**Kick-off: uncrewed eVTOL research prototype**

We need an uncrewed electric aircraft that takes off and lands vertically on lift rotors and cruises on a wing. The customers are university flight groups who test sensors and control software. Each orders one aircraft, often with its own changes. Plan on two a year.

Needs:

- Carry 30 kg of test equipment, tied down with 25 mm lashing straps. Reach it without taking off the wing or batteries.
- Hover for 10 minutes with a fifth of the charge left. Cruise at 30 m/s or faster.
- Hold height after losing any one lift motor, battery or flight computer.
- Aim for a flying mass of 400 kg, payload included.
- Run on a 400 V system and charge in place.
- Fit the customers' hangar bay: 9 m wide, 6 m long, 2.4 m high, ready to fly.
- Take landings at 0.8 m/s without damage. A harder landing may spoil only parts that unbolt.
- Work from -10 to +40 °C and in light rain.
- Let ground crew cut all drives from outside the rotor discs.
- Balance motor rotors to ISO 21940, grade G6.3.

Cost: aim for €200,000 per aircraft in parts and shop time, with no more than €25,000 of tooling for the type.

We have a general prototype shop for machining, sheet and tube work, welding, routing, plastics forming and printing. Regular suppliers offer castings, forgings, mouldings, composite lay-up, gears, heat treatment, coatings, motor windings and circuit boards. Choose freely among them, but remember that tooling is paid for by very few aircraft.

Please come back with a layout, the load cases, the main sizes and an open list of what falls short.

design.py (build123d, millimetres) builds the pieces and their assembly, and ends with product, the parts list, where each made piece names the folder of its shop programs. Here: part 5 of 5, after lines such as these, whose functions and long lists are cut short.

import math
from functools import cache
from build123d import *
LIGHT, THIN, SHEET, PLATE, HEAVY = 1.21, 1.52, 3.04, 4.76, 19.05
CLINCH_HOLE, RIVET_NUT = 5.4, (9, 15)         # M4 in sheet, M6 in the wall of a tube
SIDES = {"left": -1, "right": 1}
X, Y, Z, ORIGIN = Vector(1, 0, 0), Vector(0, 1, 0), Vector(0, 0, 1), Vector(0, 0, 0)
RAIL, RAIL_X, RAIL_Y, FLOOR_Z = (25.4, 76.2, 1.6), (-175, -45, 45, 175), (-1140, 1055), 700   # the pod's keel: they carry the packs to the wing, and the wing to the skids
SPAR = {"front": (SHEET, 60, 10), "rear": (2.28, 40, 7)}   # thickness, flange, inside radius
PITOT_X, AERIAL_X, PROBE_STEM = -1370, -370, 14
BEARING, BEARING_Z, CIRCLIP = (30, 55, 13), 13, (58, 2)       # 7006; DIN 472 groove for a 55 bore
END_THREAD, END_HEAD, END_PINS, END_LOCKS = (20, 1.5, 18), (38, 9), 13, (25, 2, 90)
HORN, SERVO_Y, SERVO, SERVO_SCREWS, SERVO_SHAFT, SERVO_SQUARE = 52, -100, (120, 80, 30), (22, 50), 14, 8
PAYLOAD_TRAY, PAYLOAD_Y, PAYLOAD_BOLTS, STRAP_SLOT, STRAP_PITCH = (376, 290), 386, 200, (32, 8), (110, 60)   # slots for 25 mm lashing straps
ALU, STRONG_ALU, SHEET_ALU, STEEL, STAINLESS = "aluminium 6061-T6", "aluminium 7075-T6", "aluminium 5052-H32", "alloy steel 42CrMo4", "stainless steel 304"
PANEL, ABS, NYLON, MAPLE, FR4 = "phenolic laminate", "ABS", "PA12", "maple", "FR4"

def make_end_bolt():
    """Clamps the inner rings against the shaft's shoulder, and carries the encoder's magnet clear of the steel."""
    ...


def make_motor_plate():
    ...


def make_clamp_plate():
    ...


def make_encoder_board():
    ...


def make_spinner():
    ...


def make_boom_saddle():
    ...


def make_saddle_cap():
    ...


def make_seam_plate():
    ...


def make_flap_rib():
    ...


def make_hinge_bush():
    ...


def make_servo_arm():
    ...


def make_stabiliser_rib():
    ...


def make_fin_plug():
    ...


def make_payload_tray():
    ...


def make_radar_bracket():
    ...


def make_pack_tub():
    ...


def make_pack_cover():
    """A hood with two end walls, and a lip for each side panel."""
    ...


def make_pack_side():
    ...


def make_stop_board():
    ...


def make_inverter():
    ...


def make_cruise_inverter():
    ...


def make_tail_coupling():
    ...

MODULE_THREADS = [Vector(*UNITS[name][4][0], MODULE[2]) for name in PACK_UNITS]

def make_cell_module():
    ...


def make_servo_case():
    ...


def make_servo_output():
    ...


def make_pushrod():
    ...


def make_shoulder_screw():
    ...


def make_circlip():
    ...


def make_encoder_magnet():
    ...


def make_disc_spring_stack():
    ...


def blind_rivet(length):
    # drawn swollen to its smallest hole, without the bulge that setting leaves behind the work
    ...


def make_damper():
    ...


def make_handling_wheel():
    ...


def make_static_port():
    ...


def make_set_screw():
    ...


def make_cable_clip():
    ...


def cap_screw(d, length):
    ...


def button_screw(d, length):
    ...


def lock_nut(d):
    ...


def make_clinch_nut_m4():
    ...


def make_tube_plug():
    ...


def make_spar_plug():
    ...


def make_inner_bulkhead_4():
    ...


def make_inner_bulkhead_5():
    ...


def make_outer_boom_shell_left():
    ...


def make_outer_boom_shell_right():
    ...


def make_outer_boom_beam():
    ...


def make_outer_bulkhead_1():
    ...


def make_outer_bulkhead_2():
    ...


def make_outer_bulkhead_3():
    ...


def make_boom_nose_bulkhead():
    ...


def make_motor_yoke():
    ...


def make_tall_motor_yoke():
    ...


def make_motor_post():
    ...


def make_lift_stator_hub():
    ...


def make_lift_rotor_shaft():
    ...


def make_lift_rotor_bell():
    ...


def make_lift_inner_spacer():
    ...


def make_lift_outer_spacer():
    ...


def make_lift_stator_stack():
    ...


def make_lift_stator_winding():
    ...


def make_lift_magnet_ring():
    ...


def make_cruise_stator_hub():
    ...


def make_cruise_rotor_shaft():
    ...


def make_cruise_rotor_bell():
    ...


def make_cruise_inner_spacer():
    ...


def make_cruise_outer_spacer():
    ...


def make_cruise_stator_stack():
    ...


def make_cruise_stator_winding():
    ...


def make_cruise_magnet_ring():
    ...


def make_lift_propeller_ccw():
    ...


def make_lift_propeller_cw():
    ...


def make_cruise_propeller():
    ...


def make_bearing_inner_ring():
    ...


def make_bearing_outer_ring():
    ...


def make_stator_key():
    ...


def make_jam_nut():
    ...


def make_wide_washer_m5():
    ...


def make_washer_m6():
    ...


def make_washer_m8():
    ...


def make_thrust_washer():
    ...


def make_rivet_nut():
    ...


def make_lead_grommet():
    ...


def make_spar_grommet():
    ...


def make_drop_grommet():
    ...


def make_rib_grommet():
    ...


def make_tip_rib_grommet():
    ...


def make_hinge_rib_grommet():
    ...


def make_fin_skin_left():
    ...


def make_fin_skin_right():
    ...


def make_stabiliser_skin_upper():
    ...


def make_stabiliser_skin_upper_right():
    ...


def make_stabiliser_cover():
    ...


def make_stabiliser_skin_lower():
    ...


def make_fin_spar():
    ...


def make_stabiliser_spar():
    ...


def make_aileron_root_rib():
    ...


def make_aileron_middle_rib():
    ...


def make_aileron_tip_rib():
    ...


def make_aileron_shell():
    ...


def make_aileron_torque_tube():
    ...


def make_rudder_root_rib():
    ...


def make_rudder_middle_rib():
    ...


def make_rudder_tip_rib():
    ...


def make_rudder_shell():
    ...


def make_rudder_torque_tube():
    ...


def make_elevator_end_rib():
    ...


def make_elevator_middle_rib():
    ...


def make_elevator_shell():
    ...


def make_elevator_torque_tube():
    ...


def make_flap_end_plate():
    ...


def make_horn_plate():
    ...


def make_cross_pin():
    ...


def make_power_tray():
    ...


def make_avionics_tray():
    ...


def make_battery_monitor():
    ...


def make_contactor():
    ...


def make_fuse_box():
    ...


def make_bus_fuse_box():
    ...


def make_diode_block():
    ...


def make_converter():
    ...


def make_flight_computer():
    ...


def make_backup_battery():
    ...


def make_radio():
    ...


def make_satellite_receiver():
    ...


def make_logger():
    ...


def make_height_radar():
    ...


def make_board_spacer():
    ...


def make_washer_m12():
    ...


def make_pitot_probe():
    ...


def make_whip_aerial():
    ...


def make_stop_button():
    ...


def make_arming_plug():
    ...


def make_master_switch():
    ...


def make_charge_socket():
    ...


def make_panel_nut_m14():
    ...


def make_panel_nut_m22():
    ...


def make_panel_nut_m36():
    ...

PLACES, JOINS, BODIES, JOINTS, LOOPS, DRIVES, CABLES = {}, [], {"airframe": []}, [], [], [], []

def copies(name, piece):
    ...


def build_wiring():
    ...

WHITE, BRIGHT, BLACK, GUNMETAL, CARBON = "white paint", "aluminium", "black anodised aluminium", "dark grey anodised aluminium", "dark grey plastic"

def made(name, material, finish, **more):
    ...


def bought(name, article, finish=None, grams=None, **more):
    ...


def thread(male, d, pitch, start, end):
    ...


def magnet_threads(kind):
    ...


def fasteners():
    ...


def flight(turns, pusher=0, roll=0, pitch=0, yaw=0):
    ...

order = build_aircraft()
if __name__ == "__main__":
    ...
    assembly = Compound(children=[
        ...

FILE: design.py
        *copies("Inner bulkhead 4", make_inner_bulkhead_4()),  # Inner bulkhead 4
        *copies("Inner bulkhead 5", make_inner_bulkhead_5()),  # Inner bulkhead 5
        *copies("Outer boom shell left", make_outer_boom_shell_left()),  # Outer boom shell left
        *copies("Outer boom shell right", make_outer_boom_shell_right()),  # Outer boom shell right
        *copies("Outer boom beam", make_outer_boom_beam()),  # Outer boom beam
        *copies("Outer bulkhead 1", make_outer_bulkhead_1()),  # Outer bulkhead 1
        *copies("Outer bulkhead 2", make_outer_bulkhead_2()),  # Outer bulkhead 2
        *copies("Outer bulkhead 3", make_outer_bulkhead_3()),  # Outer bulkhead 3
        *copies("Boom nose bulkhead", make_boom_nose_bulkhead()),  # Boom nose bulkhead
        *copies("Boom saddle", make_boom_saddle()),  # Boom saddle
        *copies("Saddle cap", make_saddle_cap()),  # Saddle cap
        *copies("Seam plate", make_seam_plate()),  # Seam plate
        *copies("Motor yoke", make_motor_yoke()),  # Motor yoke
        *copies("Tall motor yoke", make_tall_motor_yoke()),  # Tall motor yoke
        *copies("Motor post", make_motor_post()),  # Motor post
        *copies("Motor plate", make_motor_plate()),  # Motor plate
        *copies("Lift stator hub", make_lift_stator_hub()),  # Lift stator hub
        *copies("Lift rotor shaft", make_lift_rotor_shaft()),  # Lift rotor shaft
        *copies("Lift rotor bell", make_lift_rotor_bell()),  # Lift rotor bell
        *copies("Lift inner spacer", make_lift_inner_spacer()),  # Lift inner spacer
        *copies("Lift outer spacer", make_lift_outer_spacer()),  # Lift outer spacer
        *copies("Lift stator stack", make_lift_stator_stack()),  # Lift stator stack
        *copies("Lift stator winding", make_lift_stator_winding()),  # Lift stator winding
        *copies("Lift magnet ring", make_lift_magnet_ring()),  # Lift magnet ring
        *copies("Cruise stator hub", make_cruise_stator_hub()),  # Cruise stator hub
        *copies("Cruise rotor shaft", make_cruise_rotor_shaft()),  # Cruise rotor shaft
        *copies("Cruise rotor bell", make_cruise_rotor_bell()),  # Cruise rotor bell
        *copies("Cruise inner spacer", make_cruise_inner_spacer()),  # Cruise inner spacer
        *copies("Cruise outer spacer", make_cruise_outer_spacer()),  # Cruise outer spacer
        *copies("Cruise stator stack", make_cruise_stator_stack()),  # Cruise stator stack
        *copies("Cruise stator winding", make_cruise_stator_winding()),  # Cruise stator winding
        *copies("Cruise magnet ring", make_cruise_magnet_ring()),  # Cruise magnet ring
        *copies("End bolt", make_end_bolt()),  # End bolt
        *copies("Clamp plate", make_clamp_plate()),  # Clamp plate
        *copies("Encoder board", make_encoder_board()),  # Encoder board
        *copies("Lift propeller CCW", make_lift_propeller_ccw()),  # Lift propeller CCW
        *copies("Lift propeller CW", make_lift_propeller_cw()),  # Lift propeller CW
        *copies("Cruise propeller", make_cruise_propeller()),  # Cruise propeller
        *copies("Spinner", make_spinner()),  # Spinner
        *copies("Bearing inner ring", make_bearing_inner_ring()),  # Bearing inner ring
        *copies("Bearing outer ring", make_bearing_outer_ring()),  # Bearing outer ring
        *copies("Circlip", make_circlip()),  # Circlip
        *copies("Encoder magnet", make_encoder_magnet()),  # Encoder magnet
        *copies("Stator key", make_stator_key()),  # Stator key
        *copies("Set screw", make_set_screw()),  # Set screw
        *copies("Jam nut", make_jam_nut()),  # Jam nut
        *copies("Wide washer M5", make_wide_washer_m5()),  # Wide washer M5
        *copies("Washer M6", make_washer_m6()),  # Washer M6
        *copies("Washer M8", make_washer_m8()),  # Washer M8
        *copies("Disc spring stack", make_disc_spring_stack()),  # Disc spring stack
        *copies("Rivet nut", make_rivet_nut()),  # Rivet nut
        *copies("Blind rivet", blind_rivet(10)),  # Blind rivet
        *copies("Long blind rivet", blind_rivet(20)),  # Long blind rivet
        *copies("Cable clip", make_cable_clip()),  # Cable clip
        *copies("Tail coupling", make_tail_coupling()),  # Tail coupling
        *copies("Lead grommet", make_lead_grommet()),  # Lead grommet
        *copies("Spar grommet", make_spar_grommet()),  # Spar grommet
        *copies("Drop grommet", make_drop_grommet()),  # Drop grommet
        *copies("Rib grommet", make_rib_grommet()),  # Rib grommet
        *copies("Tip rib grommet", make_tip_rib_grommet()),  # Tip rib grommet
        *copies("Hinge rib grommet", make_hinge_rib_grommet()),  # Hinge rib grommet
        *copies("Fin skin left", make_fin_skin_left()),  # Fin skin left
        *copies("Fin skin right", make_fin_skin_right()),  # Fin skin right
        *copies("Stabiliser skin upper", make_stabiliser_skin_upper()),  # Stabiliser skin upper
        *copies("Stabiliser skin upper right", make_stabiliser_skin_upper_right()),  # Stabiliser skin upper right
        *copies("Stabiliser cover", make_stabiliser_cover()),  # Stabiliser cover
        *copies("Stabiliser skin lower", make_stabiliser_skin_lower()),  # Stabiliser skin lower
        *copies("Fin spar", make_fin_spar()),  # Fin spar
        *copies("Fin plug", make_fin_plug()),  # Fin plug
        *copies("Stabiliser spar", make_stabiliser_spar()),  # Stabiliser spar
        *copies("Spar plug", make_spar_plug()),  # Spar plug
        *copies("Stabiliser rib", make_stabiliser_rib()),  # Stabiliser rib
        *copies("Aileron root rib", make_aileron_root_rib()),  # Aileron root rib
        *copies("Aileron middle rib", make_aileron_middle_rib()),  # Aileron middle rib
        *copies("Aileron tip rib", make_aileron_tip_rib()),  # Aileron tip rib
        *copies("Aileron shell", make_aileron_shell()),  # Aileron shell
        *copies("Aileron torque tube", make_aileron_torque_tube()),  # Aileron torque tube
        *copies("Rudder root rib", make_rudder_root_rib()),  # Rudder root rib
        *copies("Rudder middle rib", make_rudder_middle_rib()),  # Rudder middle rib
        *copies("Rudder tip rib", make_rudder_tip_rib()),  # Rudder tip rib
        *copies("Rudder shell", make_rudder_shell()),  # Rudder shell
        *copies("Rudder torque tube", make_rudder_torque_tube()),  # Rudder torque tube
        *copies("Elevator end rib", make_elevator_end_rib()),  # Elevator end rib
        *copies("Elevator middle rib", make_elevator_middle_rib()),  # Elevator middle rib
        *copies("Elevator shell", make_elevator_shell()),  # Elevator shell
        *copies("Elevator torque tube", make_elevator_torque_tube()),  # Elevator torque tube
        *copies("Flap end plate", make_flap_end_plate()),  # Flap end plate
        *copies("Horn plate", make_horn_plate()),  # Horn plate
        *copies("Tube plug", make_tube_plug()),  # Tube plug
        *copies("Cross pin", make_cross_pin()),  # Cross pin
        *copies("Flap rib", make_flap_rib()),  # Flap rib
        *copies("Hinge bush", make_hinge_bush()),  # Hinge bush
        *copies("Thrust washer", make_thrust_washer()),  # Thrust washer
        *copies("Servo arm", make_servo_arm()),  # Servo arm
        *copies("Servo case", make_servo_case()),  # Servo case
        *copies("Servo output", make_servo_output()),  # Servo output
        *copies("Pushrod", make_pushrod()),  # Pushrod
        *copies("Shoulder screw", make_shoulder_screw()),  # Shoulder screw
        *copies("Pack tub", make_pack_tub()),  # Pack tub
        *copies("Pack cover", make_pack_cover()),  # Pack cover
        *copies("Pack side", make_pack_side()),  # Pack side
        *copies("Power tray", make_power_tray()),  # Power tray
        *copies("Avionics tray", make_avionics_tray()),  # Avionics tray
        *copies("Payload tray", make_payload_tray()),  # Payload tray
        *copies("Radar bracket", make_radar_bracket()),  # Radar bracket
        *copies("Stop board", make_stop_board()),  # Stop board
        *copies("Cell module", make_cell_module()),  # Cell module
        *copies("Inverter", make_inverter()),  # Inverter
        *copies("Cruise inverter", make_cruise_inverter()),  # Cruise inverter
        *copies("Battery monitor", make_battery_monitor()),  # Battery monitor
        *copies("Contactor", make_contactor()),  # Contactor
        *copies("Fuse box", make_fuse_box()),  # Fuse box
        *copies("Bus fuse box", make_bus_fuse_box()),  # Bus fuse box
        *copies("Diode block", make_diode_block()),  # Diode block
        *copies("Converter", make_converter()),  # Converter
        *copies("Flight computer", make_flight_computer()),  # Flight computer
        *copies("Backup battery", make_backup_battery()),  # Backup battery
        *copies("Radio", make_radio()),  # Radio
        *copies("Satellite receiver", make_satellite_receiver()),  # Satellite receiver
        *copies("Logger", make_logger()),  # Logger
        *copies("Height radar", make_height_radar()),  # Height radar
        *copies("Damper", make_damper()),  # Damper
        *copies("Board spacer", make_board_spacer()),  # Board spacer
        *copies("Handling wheel", make_handling_wheel()),  # Handling wheel
        *copies("Washer M12", make_washer_m12()),  # Washer M12
        *copies("Pitot probe", make_pitot_probe()),  # Pitot probe
        *copies("Static port", make_static_port()),  # Static port
        *copies("Whip aerial", make_whip_aerial()),  # Whip aerial
        *copies("Stop button", make_stop_button()),  # Stop button
        *copies("Arming plug", make_arming_plug()),  # Arming plug
        *copies("Master switch", make_master_switch()),  # Master switch
        *copies("Charge socket", make_charge_socket()),  # Charge socket
        *copies("Panel nut M14", make_panel_nut_m14()),  # Panel nut M14
        *copies("Panel nut M22", make_panel_nut_m22()),  # Panel nut M22
        *copies("Panel nut M36", make_panel_nut_m36()),  # Panel nut M36
        *copies("Clinch nut M4", make_clinch_nut_m4()),  # Clinch nut M4
        *copies("Button screw M4x6", button_screw(4, 6)),  # Button screw M4x6
        *copies("Button screw M4x8", button_screw(4, 8)),  # Button screw M4x8
        *copies("Button screw M4x10", button_screw(4, 10)),  # Button screw M4x10
        *copies("Button screw M5x10", button_screw(5, 10)),  # Button screw M5x10
        *copies("Lock nut M6", lock_nut(6)),  # Lock nut M6
        *copies("Lock nut M8", lock_nut(8)),  # Lock nut M8
        *copies("Lock nut M12", lock_nut(12)),  # Lock nut M12
        *copies("Screw M3x8", cap_screw(3, 8)),  # Screw M3x8
        *copies("Screw M4x8", cap_screw(4, 8)),  # Screw M4x8
        *copies("Screw M4x12", cap_screw(4, 12)),  # Screw M4x12
        *copies("Screw M4x16", cap_screw(4, 16)),  # Screw M4x16
        *copies("Screw M5x16", cap_screw(5, 16)),  # Screw M5x16
        *copies("Screw M6x12", cap_screw(6, 12)),  # Screw M6x12
        *copies("Screw M6x16", cap_screw(6, 16)),  # Screw M6x16
        *copies("Screw M6x20", cap_screw(6, 20)),  # Screw M6x20
        *copies("Screw M6x80", cap_screw(6, 80)),  # Screw M6x80
        *copies("Screw M6x90", cap_screw(6, 90)),  # Screw M6x90
        *copies("Screw M8x20", cap_screw(8, 20)),  # Screw M8x20
        *copies("Screw M8x35", cap_screw(8, 35)),  # Screw M8x35
        *copies("Screw M8x50", cap_screw(8, 50)),  # Screw M8x50
        *copies("Screw M8x55", cap_screw(8, 55)),  # Screw M8x55
        *copies("Screw M8x60", cap_screw(8, 60)),  # Screw M8x60
        *copies("Screw M8x80", cap_screw(8, 80)),  # Screw M8x80
        *copies("Screw M8x85", cap_screw(8, 85)),  # Screw M8x85
        *copies("Screw M10x20", cap_screw(10, 20)),  # Screw M10x20
        *copies("Screw M10x25", cap_screw(10, 25)),  # Screw M10x25
        *copies("Screw M10x80", cap_screw(10, 80)),  # Screw M10x80
        *copies("Screw M10x100", cap_screw(10, 100)),  # Screw M10x100
        *copies("Screw M12x60", cap_screw(12, 60)),  # Screw M12x60
        *copies("Screw M12x140", cap_screw(12, 140)),  # Screw M12x140
        *copies("Screw M12x200", cap_screw(12, 200)),  # Screw M12x200
    ])

    pieces = dict([
        made("Nose panel upper", ABS, WHITE),
        made("Nose panel lower", ABS, WHITE),
        made("Pod cabin panel left", ABS, WHITE),
        made("Pod cabin panel right", ABS, WHITE),
        made("Pod hatch", ABS, WHITE),
        made("Pod roof panel right", ABS, WHITE),
        made("Pod aft panel left", ABS, WHITE),
        made("Pod aft panel right", ABS, WHITE),
        made("Pod cowl panel left", ABS, WHITE),
        made("Pod cowl panel right", ABS, WHITE),
        made("Air scoop left", NYLON, WHITE),
        made("Air scoop right", NYLON, WHITE),
        made("Anchor block", ALU, BRIGHT),
        made("Seam strap", SHEET_ALU, BRIGHT),
        made("Nose frame", PANEL, CARBON),
        made("Tail frame", PANEL, CARBON),
        made("Front skid frame", ALU, BRIGHT),
        made("Rear skid frame", ALU, BRIGHT),
        made("Front wing frame", ALU, BRIGHT),
        made("Rear wing frame", ALU, BRIGHT),
        made("Motor bulkhead", ALU, BRIGHT),
        made("Floor rail", ALU, BRIGHT),
        made("Longeron", ALU, BRIGHT),
        made("Tail tube", ALU, BRIGHT),
        made("Frame cleat", ALU, BRIGHT),
        made("Wing fitting", STRONG_ALU, BRIGHT),
        made("Skid left", ALU, WHITE),
        made("Skid right", ALU, WHITE),
        made("Skid sleeve", ALU, BRIGHT),
        made("Skid shoe", STAINLESS, WHITE),
        made("Clamp saddle", ALU, BRIGHT),
        made("Clamp cap", ALU, WHITE),
        made("Skid leg", STRONG_ALU, BRIGHT),
        made("Root skin upper left", ABS, WHITE),
        made("Middle skin upper left", ABS, WHITE),
        made("Tip skin upper left", ABS, WHITE),
        made("Wing skin lower left", ABS, WHITE),
        made("Middle skin lower left", ABS, WHITE),
        made("Tip skin lower left", ABS, WHITE),
        made("Tip fairing nose left", NYLON, WHITE),
        made("Tip fairing tail left", NYLON, WHITE),
        made("Front spar left", ALU, BRIGHT),
        made("Rear spar left", ALU, BRIGHT),
        made("Root skin upper right", ABS, WHITE),
        made("Middle skin upper right", ABS, WHITE),
        made("Tip skin upper right", ABS, WHITE),
        made("Wing skin lower right", ABS, WHITE),
        made("Middle skin lower right", ABS, WHITE),
        made("Tip skin lower right", ABS, WHITE),
        made("Tip fairing nose right", NYLON, WHITE),
        made("Tip fairing tail right", NYLON, WHITE),
        made("Front spar right", ALU, BRIGHT),
        made("Rear spar right", ALU, BRIGHT),
        made("Front root joiner", STRONG_ALU, BRIGHT),
        made("Rear root joiner", STRONG_ALU, BRIGHT),
        made("Box cover upper", ALU, BRIGHT),
        made("Box cover lower", ALU, BRIGHT),
        made("Box stringer", ALU, BRIGHT),
        made("Box diaphragm 1", SHEET_ALU, BRIGHT),
        made("Box diaphragm 2", SHEET_ALU, BRIGHT),
        made("Box diaphragm 3", SHEET_ALU, BRIGHT),
        made("Box diaphragm 4", SHEET_ALU, BRIGHT),
        made("Box diaphragm 5", SHEET_ALU, BRIGHT),
        made("Box diaphragm 6", SHEET_ALU, BRIGHT),
        made("Box diaphragm 7", SHEET_ALU, BRIGHT),
        made("Wing root rib", PANEL, CARBON),
        bought("Root tape upper", "self-adhesive PVC gap-seal tape 75 x 0.3, upper length", "white plastic", 35),
        bought("Root tape lower", "self-adhesive PVC gap-seal tape 75 x 0.3, lower length", "white plastic", 35),
        made("Wing rib 1", PANEL, CARBON),
        made("Wing rib 2", PANEL, CARBON),
        made("Wing rib 3", PANEL, CARBON),
        made("Wing rib 4", PANEL, CARBON),
        made("Wing rib 5", PANEL, CARBON),
        made("Wing rib 6", PANEL, CARBON),
        made("Wing rib 7", ALU, BRIGHT),
        made("Wing rib 8", ALU, BRIGHT),
        made("Boom lug", STRONG_ALU, BRIGHT),
        made("Tip spar", ALU, BRIGHT),
        made("Crush sleeve", STRONG_ALU, BRIGHT),
        made("Fin bolt sleeve", ALU, BRIGHT),
        made("Spinner sleeve", ALU, BRIGHT),
        made("Wing spacer", STRONG_ALU, BRIGHT),
        made("Front boom spacer", STRONG_ALU, BRIGHT),
        made("Rear boom spacer", STRONG_ALU, BRIGHT),
        made("Inner boom shell left", ABS, WHITE),
        made("Inner boom shell right", ABS, WHITE),
        made("Inner tail shell left", ABS, WHITE),
        made("Inner tail shell right", ABS, WHITE),
        made("Inner boom beam", ALU, BRIGHT),
        made("Boom keel", ALU, BRIGHT),
        made("Inner bulkhead 1", PANEL, CARBON),
        made("Inner bulkhead 2", PANEL, CARBON),
        made("Inner bulkhead 3", PANEL, CARBON),
        made("Inner bulkhead 4", PANEL, CARBON),
        made("Inner bulkhead 5", PANEL, CARBON),
        made("Outer boom shell left", ABS, WHITE),
        made("Outer boom shell right", ABS, WHITE),
        made("Outer boom beam", ALU, BRIGHT),
        made("Outer bulkhead 1", PANEL, CARBON),
        made("Outer bulkhead 2", PANEL, CARBON),
        made("Outer bulkhead 3", PANEL, CARBON),
        made("Boom nose bulkhead", PANEL, CARBON),
        made("Boom saddle", STRONG_ALU, BRIGHT),
        made("Saddle cap", STRONG_ALU, BRIGHT),
        made("Seam plate", STAINLESS, "stainless steel"),
        made("Motor yoke", ALU, BRIGHT),
        made("Tall motor yoke", ALU, BRIGHT),
        made("Motor post", ALU, WHITE),
        made("Motor plate", ALU, BLACK),
        made("Lift stator hub", ALU, BLACK),
        made("Lift rotor shaft", STEEL, "steel", threads=[thread(False, *END_THREAD[:2], Z * (BEARING_Z + 1), Z * (BEARING_Z + 23))]),
        made("Lift rotor bell", STRONG_ALU, GUNMETAL),
        made("Lift inner spacer", STEEL, "steel"),
        made("Lift outer spacer", STEEL, "steel"),
        bought("Lift stator stack", "wound frameless stator 170 x 48, 24 slots, 400 V 17 kW, with thermistor", "dark grey steel", 2250),
        bought("Lift stator winding", "wound frameless stator 170 x 48, 24 slots, 400 V 17 kW, with thermistor", "copper", 965),
        bought("Lift magnet ring", "frameless rotor: Halbach ring in a steel sleeve 184 x 172 x 56, 28 poles, NdFeB", "nickel", 1385, threads=magnet_threads("lift")),
        made("Cruise stator hub", ALU, BLACK),
        made("Cruise rotor shaft", STEEL, "steel", threads=[thread(False, *END_THREAD[:2], Z * (BEARING_Z + 1), Z * (BEARING_Z + 23))]),
        made("Cruise rotor bell", STRONG_ALU, GUNMETAL),
        made("Cruise inner spacer", STEEL, "steel"),
        made("Cruise outer spacer", STEEL, "steel"),
        bought("Cruise stator stack", "wound frameless stator 170 x 105, 24 slots, 400 V 39 kW, with thermistor", "dark grey steel", 4920),
        bought("Cruise stator winding", "wound frameless stator 170 x 105, 24 slots, 400 V 39 kW, with thermistor", "copper", 1760),
        bought("Cruise magnet ring", "frameless rotor: Halbach ring in a steel sleeve 184 x 172 x 113, 28 poles, NdFeB", "nickel", 2790, threads=magnet_threads("cruise")),
        made("End bolt", STAINLESS, "stainless steel", threads=[thread(True, *END_THREAD[:2], Z * (BEARING_Z + 3), Z * (BEARING_Z + END_THREAD[2]))]),
        made("Clamp plate", STRONG_ALU, GUNMETAL),
        made("Encoder board", FR4, "green plastic"),
        made("Lift propeller CCW", MAPLE, "black paint"),
        made("Lift propeller CW", MAPLE, "black paint"),
        made("Cruise propeller", MAPLE, "black paint"),
        made("Spinner", NYLON, WHITE),
        bought("Bearing inner ring", "sealed angular-contact ball bearing 7006 2RS, 30 x 55 x 13, universally matched, light preload", "steel", 40),
        bought("Bearing outer ring", "sealed angular-contact ball bearing 7006 2RS, 30 x 55 x 13, universally matched, light preload", "steel", 75),
        bought("Circlip", "internal circlip DIN 472 55 x 2", "blackened steel", 8, material="spring steel", flexible=True),
        bought("Encoder magnet", "diametrally magnetised NdFeB disc 6 x 3, grade SH", "nickel", 0.64),
        bought("Stator key", "ISO2338 4x32"),
        bought("Set screw", "ISO4026 M4x10"),
        bought("Jam nut", "ISO4035 M5"),
        bought("Wide washer M5", "large plain washer ISO 7093-1, 5.3 x 15 x 1.2", "zinc steel", 1.5),
        bought("Washer M6", "ISO7089 M6"),
        bought("Washer M8", "ISO7089 M8"),
        bought("Disc spring stack", "four conical spring washers DIN 6796 M8 in series, 10.4 free and 9.4 fitted", "blackened steel", 12),
        bought("Rivet nut", "knurled blind rivet nut M6, 9 x 15, flush head", "zinc steel", 4, threads=[thread(False, 6, 1, ORIGIN, Z * RIVET_NUT[1])]),
        bought("Blind rivet", "blind rivet ISO 15977 4.8 x 10, aluminium", "aluminium", 1),
        bought("Long blind rivet", "blind rivet ISO 15977 4.8 x 20, aluminium", "aluminium", 1.5),
        bought("Cable clip", "nylon harness clip 64 x 10 with a hinged top", "black plastic", 3),
        bought("Tail coupling", "two latching in-line plug pairs 14 x 56 in a nylon holder", "black plastic", 35),
        bought("Lead grommet", "EPDM edge grommet for an opening of 26", "black rubber", 1),
        bought("Spar grommet", "EPDM edge grommet for an opening of 16", "black rubber", 1),
        bought("Drop grommet", "EPDM edge grommet for an opening of 40", "black rubber", 2),
        bought("Rib grommet", "EPDM edge grommet for an opening of 72 x 46", "black rubber", 3),
        bought("Tip rib grommet", "EPDM edge grommet for an opening of 54 x 48", "black rubber", 3),
        bought("Hinge rib grommet", "EPDM edge grommet for an opening of 54 x 34", "black rubber", 2),
        made("Fin skin left", ABS, WHITE),
        made("Fin skin right", ABS, WHITE),
        made("Stabiliser skin upper", ABS, WHITE),
        made("Stabiliser skin upper right", ABS, WHITE),
        made("Stabiliser cover", ABS, WHITE),
        made("Stabiliser skin lower", ABS, WHITE),
        made("Fin spar", ALU, BRIGHT),
        made("Fin plug", ALU, BRIGHT),
        made("Stabiliser spar", ALU, BRIGHT),
        bought("Spar plug", "ribbed LDPE end plug for 31.75 mm square tube", "white plastic", 5),
        made("Stabiliser rib", PANEL, CARBON),
        made("Aileron root rib", ALU, BRIGHT),
        made("Aileron middle rib", ALU, BRIGHT),
        made("Aileron tip rib", ALU, BRIGHT),
        made("Aileron shell", ABS, WHITE),
        made("Aileron torque tube", ALU, BRIGHT),
        made("Rudder root rib", ALU, WHITE),
        made("Rudder middle rib", ALU, BRIGHT),
        made("Rudder tip rib", ALU, WHITE),
        made("Rudder shell", ABS, WHITE),
        made("Rudder torque tube", ALU, BRIGHT),
        made("Elevator end rib", ALU, WHITE),
        made("Elevator middle rib", ALU, BRIGHT),
        made("Elevator shell", ABS, WHITE),
        made("Elevator torque tube", ALU, BRIGHT),
        made("Flap end plate", ALU, WHITE),
        made("Horn plate", ALU, WHITE),
        bought("Tube plug", "ribbed LDPE end plug for 19 mm round tube", "white plastic", 1),
        bought("Cross pin", "slotted spring pin ISO 8752 2.5 x 30", "stainless steel", 1),
        made("Flap rib", PANEL, CARBON),
        made("Hinge bush", PANEL, "black plastic"),   # bearing grade: it grows and shrinks like its rib, so its press fit holds in frost
        bought("Thrust washer", "nylon thrust washer 19.5 x 32 x 2", "white plastic", 1),
        made("Servo arm", STRONG_ALU, BRIGHT),
        bought("Servo case", "sealed brushless servo 24 V 60 W, 300:1, 16 N m, two CAN buses, shaft with 8 h8 square", BLACK, 620, threads=[thread(False, 4, 0.7, X * x, X * x - Z * 10) for x in SERVO_SCREWS]),
        bought("Servo output", "sealed brushless servo 24 V 60 W, 300:1, 16 N m, two CAN buses, shaft with 8 h8 square", "steel", 40, threads=[thread(False, 5, 0.8, Z * (2 * PLATE + 2), ORIGIN)]),
        bought("Pushrod", "link rod with two 6 mm ball ends, 100 between centres", "stainless steel", 40),
        bought("Shoulder screw", "shoulder screw ISO 7379 6 x 10, M5, class 12.9", "blackened steel", 6, threads=[thread(True, 5, 0.8, ORIGIN, Z * -9.5)]),
        made("Pack tub", SHEET_ALU, BRIGHT),
        made("Pack cover", SHEET_ALU, BLACK),
        made("Pack side", SHEET_ALU, BLACK),
        made("Power tray", ALU, BRIGHT),
        made("Avionics tray", ALU, BRIGHT),
        made("Payload tray", ALU, BRIGHT),
        made("Radar bracket", SHEET_ALU, BRIGHT),
        made("Stop board", FR4, "green plastic"),
        bought("Cell module", "lithium-ion pouch module 48s, 178 V 16 Ah, with protection and thermistors", "blue plastic", 12000, threads=[thread(False, 4, 0.7, p, p - Z * 10) for p in MODULE_THREADS]),
        bought("Inverter", "fan-cooled SiC motor inverter 450 V 120 A, two CAN buses, SPI encoder and thermistor inputs", BLACK, 950),
        bought("Cruise inverter", "SiC motor inverter 450 V 220 A with two fans, 0.06 K/W, two CAN buses, SPI encoder and thermistor inputs", BLACK, 2300),
        bought("Battery monitor", "battery management unit 96s with 200 A main fuse, cell protection, insulation monitor and coil switch, CAN", "black plastic", 420),
        bought("Contactor", "sealed two-pole contactor 450 V 200 A with precharge and charge relays, 24 V coil", "black plastic", 540),
        bought("Fuse box", "three-way fuse box 500 V, 3 x 80 A", "orange plastic", 300),
        bought("Bus fuse box", "two-way fuse box 500 V, 175 A and 5 A", "orange plastic", 240),
        bought("Diode block", "four-input diode module 600 V 200 A", "black plastic", 650),
        bought("Converter", "DC-DC converter 400 V to 24 V 600 W with two outputs and a ground-power input", "aluminium", 520),
        bought("Flight computer", "flight computer 24 V 8 W with two inertial units, compass, barometer and isolated CAN ports", "red plastic", 280),
        bought("Backup battery", "backup battery 24 V 4 Ah with protection, thermistor, breakers and master relay", "blue plastic", 680),
        bought("Radio", "telemetry and command radio 24 V 5 W with aerial socket and normally closed cut-off relay", "grey plastic", 90),
        bought("Satellite receiver", "satellite positioning receiver with patch antenna 5 V 1 W", "grey plastic", 90),
        bought("Logger", "flight data logger 5 V 1 W", "orange plastic", 80),
        bought("Height radar", "radar altimeter 5 V 2 W", "grey plastic", 110),
        bought("Damper", "rubber bobbin mount 25 x 20, M6 x 18 stud and M6 socket", "black rubber", 28, threads=[thread(True, 6, 1, ORIGIN, Z * -18), thread(False, 6, 1, Z * 20, Z * 12)]),
        bought("Board spacer", "nylon spacer 8 x 4.2 x 8", "white plastic", 1),
        bought("Handling wheel", "polyurethane roller 80 x 50 with a 12 mm plain bore", "black rubber", 270),
        bought("Washer M12", "ISO7089 M12"),
        bought("Pitot probe", "pitot probe with total-pressure sensor 5 V 1 W", WHITE, 120, threads=[thread(True, PROBE_STEM, 1, ORIGIN, Z * -14)]),
        bought("Static port", "flush static port with pressure sensor 5 V 0.1 W", WHITE, 20, threads=[thread(True, PROBE_STEM, 1, ORIGIN, Z * -14)]),
        bought("Whip aerial", "bent whip aerial", "grey plastic", 70, threads=[thread(True, PROBE_STEM, 1, ORIGIN, Z * -14)]),
        bought("Stop button", "two-pole latching stop button 22 mm, IP67, 24 V 3 A", "red plastic", 50, threads=[thread(True, 22, 1, ORIGIN, Z * -16)]),
        bought("Arming plug", "two-pole arming socket with shorting plug 22 mm, IP67, 24 V 3 A", "black plastic", 45, threads=[thread(True, 22, 1, ORIGIN, Z * -16)]),
        bought("Master switch", "two-pole key switch 22 mm, IP67, 24 V 3 A", "black plastic", 55, threads=[thread(True, 22, 1, ORIGIN, Z * -16)]),
        bought("Charge socket", "capped ground socket 36 mm, IP67: four pairs 450 V 16 A, 24 V 20 A, pilot contact", "black plastic", 120, threads=[thread(True, 36, 1.5, ORIGIN, Z * -16)]),
        bought("Panel nut M14", "panel nut M14 x 1", "nickel", 6, threads=[thread(False, 14, 1, ORIGIN, Z * 5)]),
        bought("Panel nut M22", "panel nut M22 x 1", "nickel", 6, threads=[thread(False, 22, 1, ORIGIN, Z * 5)]),
        bought("Panel nut M36", "panel nut M36 x 1.5", "nickel", 18, threads=[thread(False, 36, 1.5, ORIGIN, Z * 5)]),
        bought("Clinch nut M4", "CLINCH M4"),
        *fasteners(),
    ])

    product = {
        "name": "Eight-rotor lift-plus-cruise eVTOL prototype",
        "yearly": 2,
        "pieces": pieces,
        "bodies": BODIES,
        # glue is epoxy on etched and primed metal, backed by rivets or screws wherever flight loads pass; methacrylate between plastics; and elastic
        #   polyurethane under the ABS skins, which carry the air on them and steady the pod's frames. That bed of 1 mm is drawn as a thin bond line
        # Every screw without a lock nut or jam nut goes in with thread-locker, which is not listed as a join
        "joins": JOINS,
        # A row of rivets has no room for holes that are drilled apart. Each of these pairs is clamped dry in its jig, drilled and reamed through
        #   both pieces at once, then marked as mates, parted, deburred and cleared of chips before it is joined
        "tolerances": {"together": [*([f"Box cover {level}", f"{spar.capitalize()} spar {word}"] for level in ("lower", "upper") for spar in SPAR for word in SIDES),
                                    ["Boom keel", "Inner boom beam"], ["Radar bracket", "Front wing frame"]]},
        "joints": JOINTS,
        "loops": LOOPS,
        # With harness and payload it weighs 505 kg. The lift rotors hover at about 2130 rpm and 43 N m; at 2700 rpm each gives 1030 N for 73 N m.
        #   Trimmed in roll, pitch and yaw that is 1.6 times the weight, and 1.18 times with any one motor or pack out.
        # At 35 m/s the drag is 650 N. The pusher gives 770 N at its rated torque, enough for a 35 degree bank, and 950 N at its peak, a climb of 2.1 m/s.
        #   Full elevator then asks 14.5 N m.
        "drives": DRIVES,
        "balances": True,
        "tools": [{"on": "Payload tray-1", "at": [0, PAYLOAD_Y + STRAP_PITCH[1] / 2, FLOOR_Z + SHEET], "payload_kg": 30}],   # test equipment, loaded through the hatch and strapped down
        # 400 V rail, isolated from the frame and watched for leaks: four packs (96s, 355 V nominal, 16 Ah), each with its own 200 A fuse and two-pole
        #   contactor inside; 59 A each in hover and 180 A at peak. Two single 11 mm leads (35 mm2) go to the pack's fuse box. 11 mm cables (a screened
        #   pair of AWG 8 ETFE wires, 5.1 mm each; 80 A fuses) go on to two diagonally opposite lift inverters (69 A peak each) and to the diode block.
        #   That feeds the cruise inverter (two single 11 mm leads, 175 A fuse, 157 A peak) and the converter (5 A fuse).
        # The packs are charged in place: 6 mm pairs (16 A) run from the ground socket to each pack's charge relay, with the main contactors open.
        # 24 V rails A and B: each has one output of the converter (12.5 A) and its own backup battery, both switched by the master key; the ground socket
        #   also feeds the converter. Each rail feeds one flight computer, and through it one radio, aileron and rudder, and the elevator (2.5 A a servo).
        # 5 V rails: from the flight computers to receiver, logger, radar, pitot probe and static ports; from each inverter to its encoder board (20 mA).
        #   Airspeed is the probe's total pressure, which the wing leaves as it is, less the static pressure on the pod's flanks.
        # Each motor: three phase leads (6 mm, 10 mm2; the pusher's 9 mm, 25 mm2), a 2 mm thermistor pair and a 3 mm encoder lead to its inverter, which
        #   feeds its own fan. No brakes.
        # Computer 1 drives CAN bus A and computer 2 bus B (5 mm cables); both buses reach all nine inverters and the elevator, so either computer
        #   flies it alone. They share their sensors and the battery monitors (3 mm leads) by a cross-link. Each radio has its own aerial.
        # Stop circuit, in two channels: rail, fuse, one radio's relay, one pole of the stop button and one of the arming plug in series. Either channel
        #   holds all four coils, each through its own diodes and fuse and its pack's monitor. Button, plug or both relays together cut all drives.
        # The wing's harness unplugs at the fuse boxes and computers, the inverters and the tail couplings; every way passes its plugs.
        # A cable of several cores is drawn as one, and the lacing of bundles is left undrawn
        "cables": build_wiring(),
        "order": order,
        "show": [
            {"move": flight(0, roll=20, pitch=-25, yaw=25), "seconds": 0.7},
            {"move": flight(0, roll=-20, pitch=25, yaw=-25), "seconds": 0.9},
            {"move": flight(1), "seconds": 1, "steady": True},
            {"move": flight(4), "seconds": 1.4, "steady": True},
            {"move": flight(6.25, pusher=2, pitch=10), "seconds": 1.4, "steady": True},
            {"move": flight(6.25, pusher=5, roll=12, yaw=8), "seconds": 1.2, "steady": True},
        ],
        "spec": {"size": [8020, None, None], "grams": 400000, "volts": 400},
    }
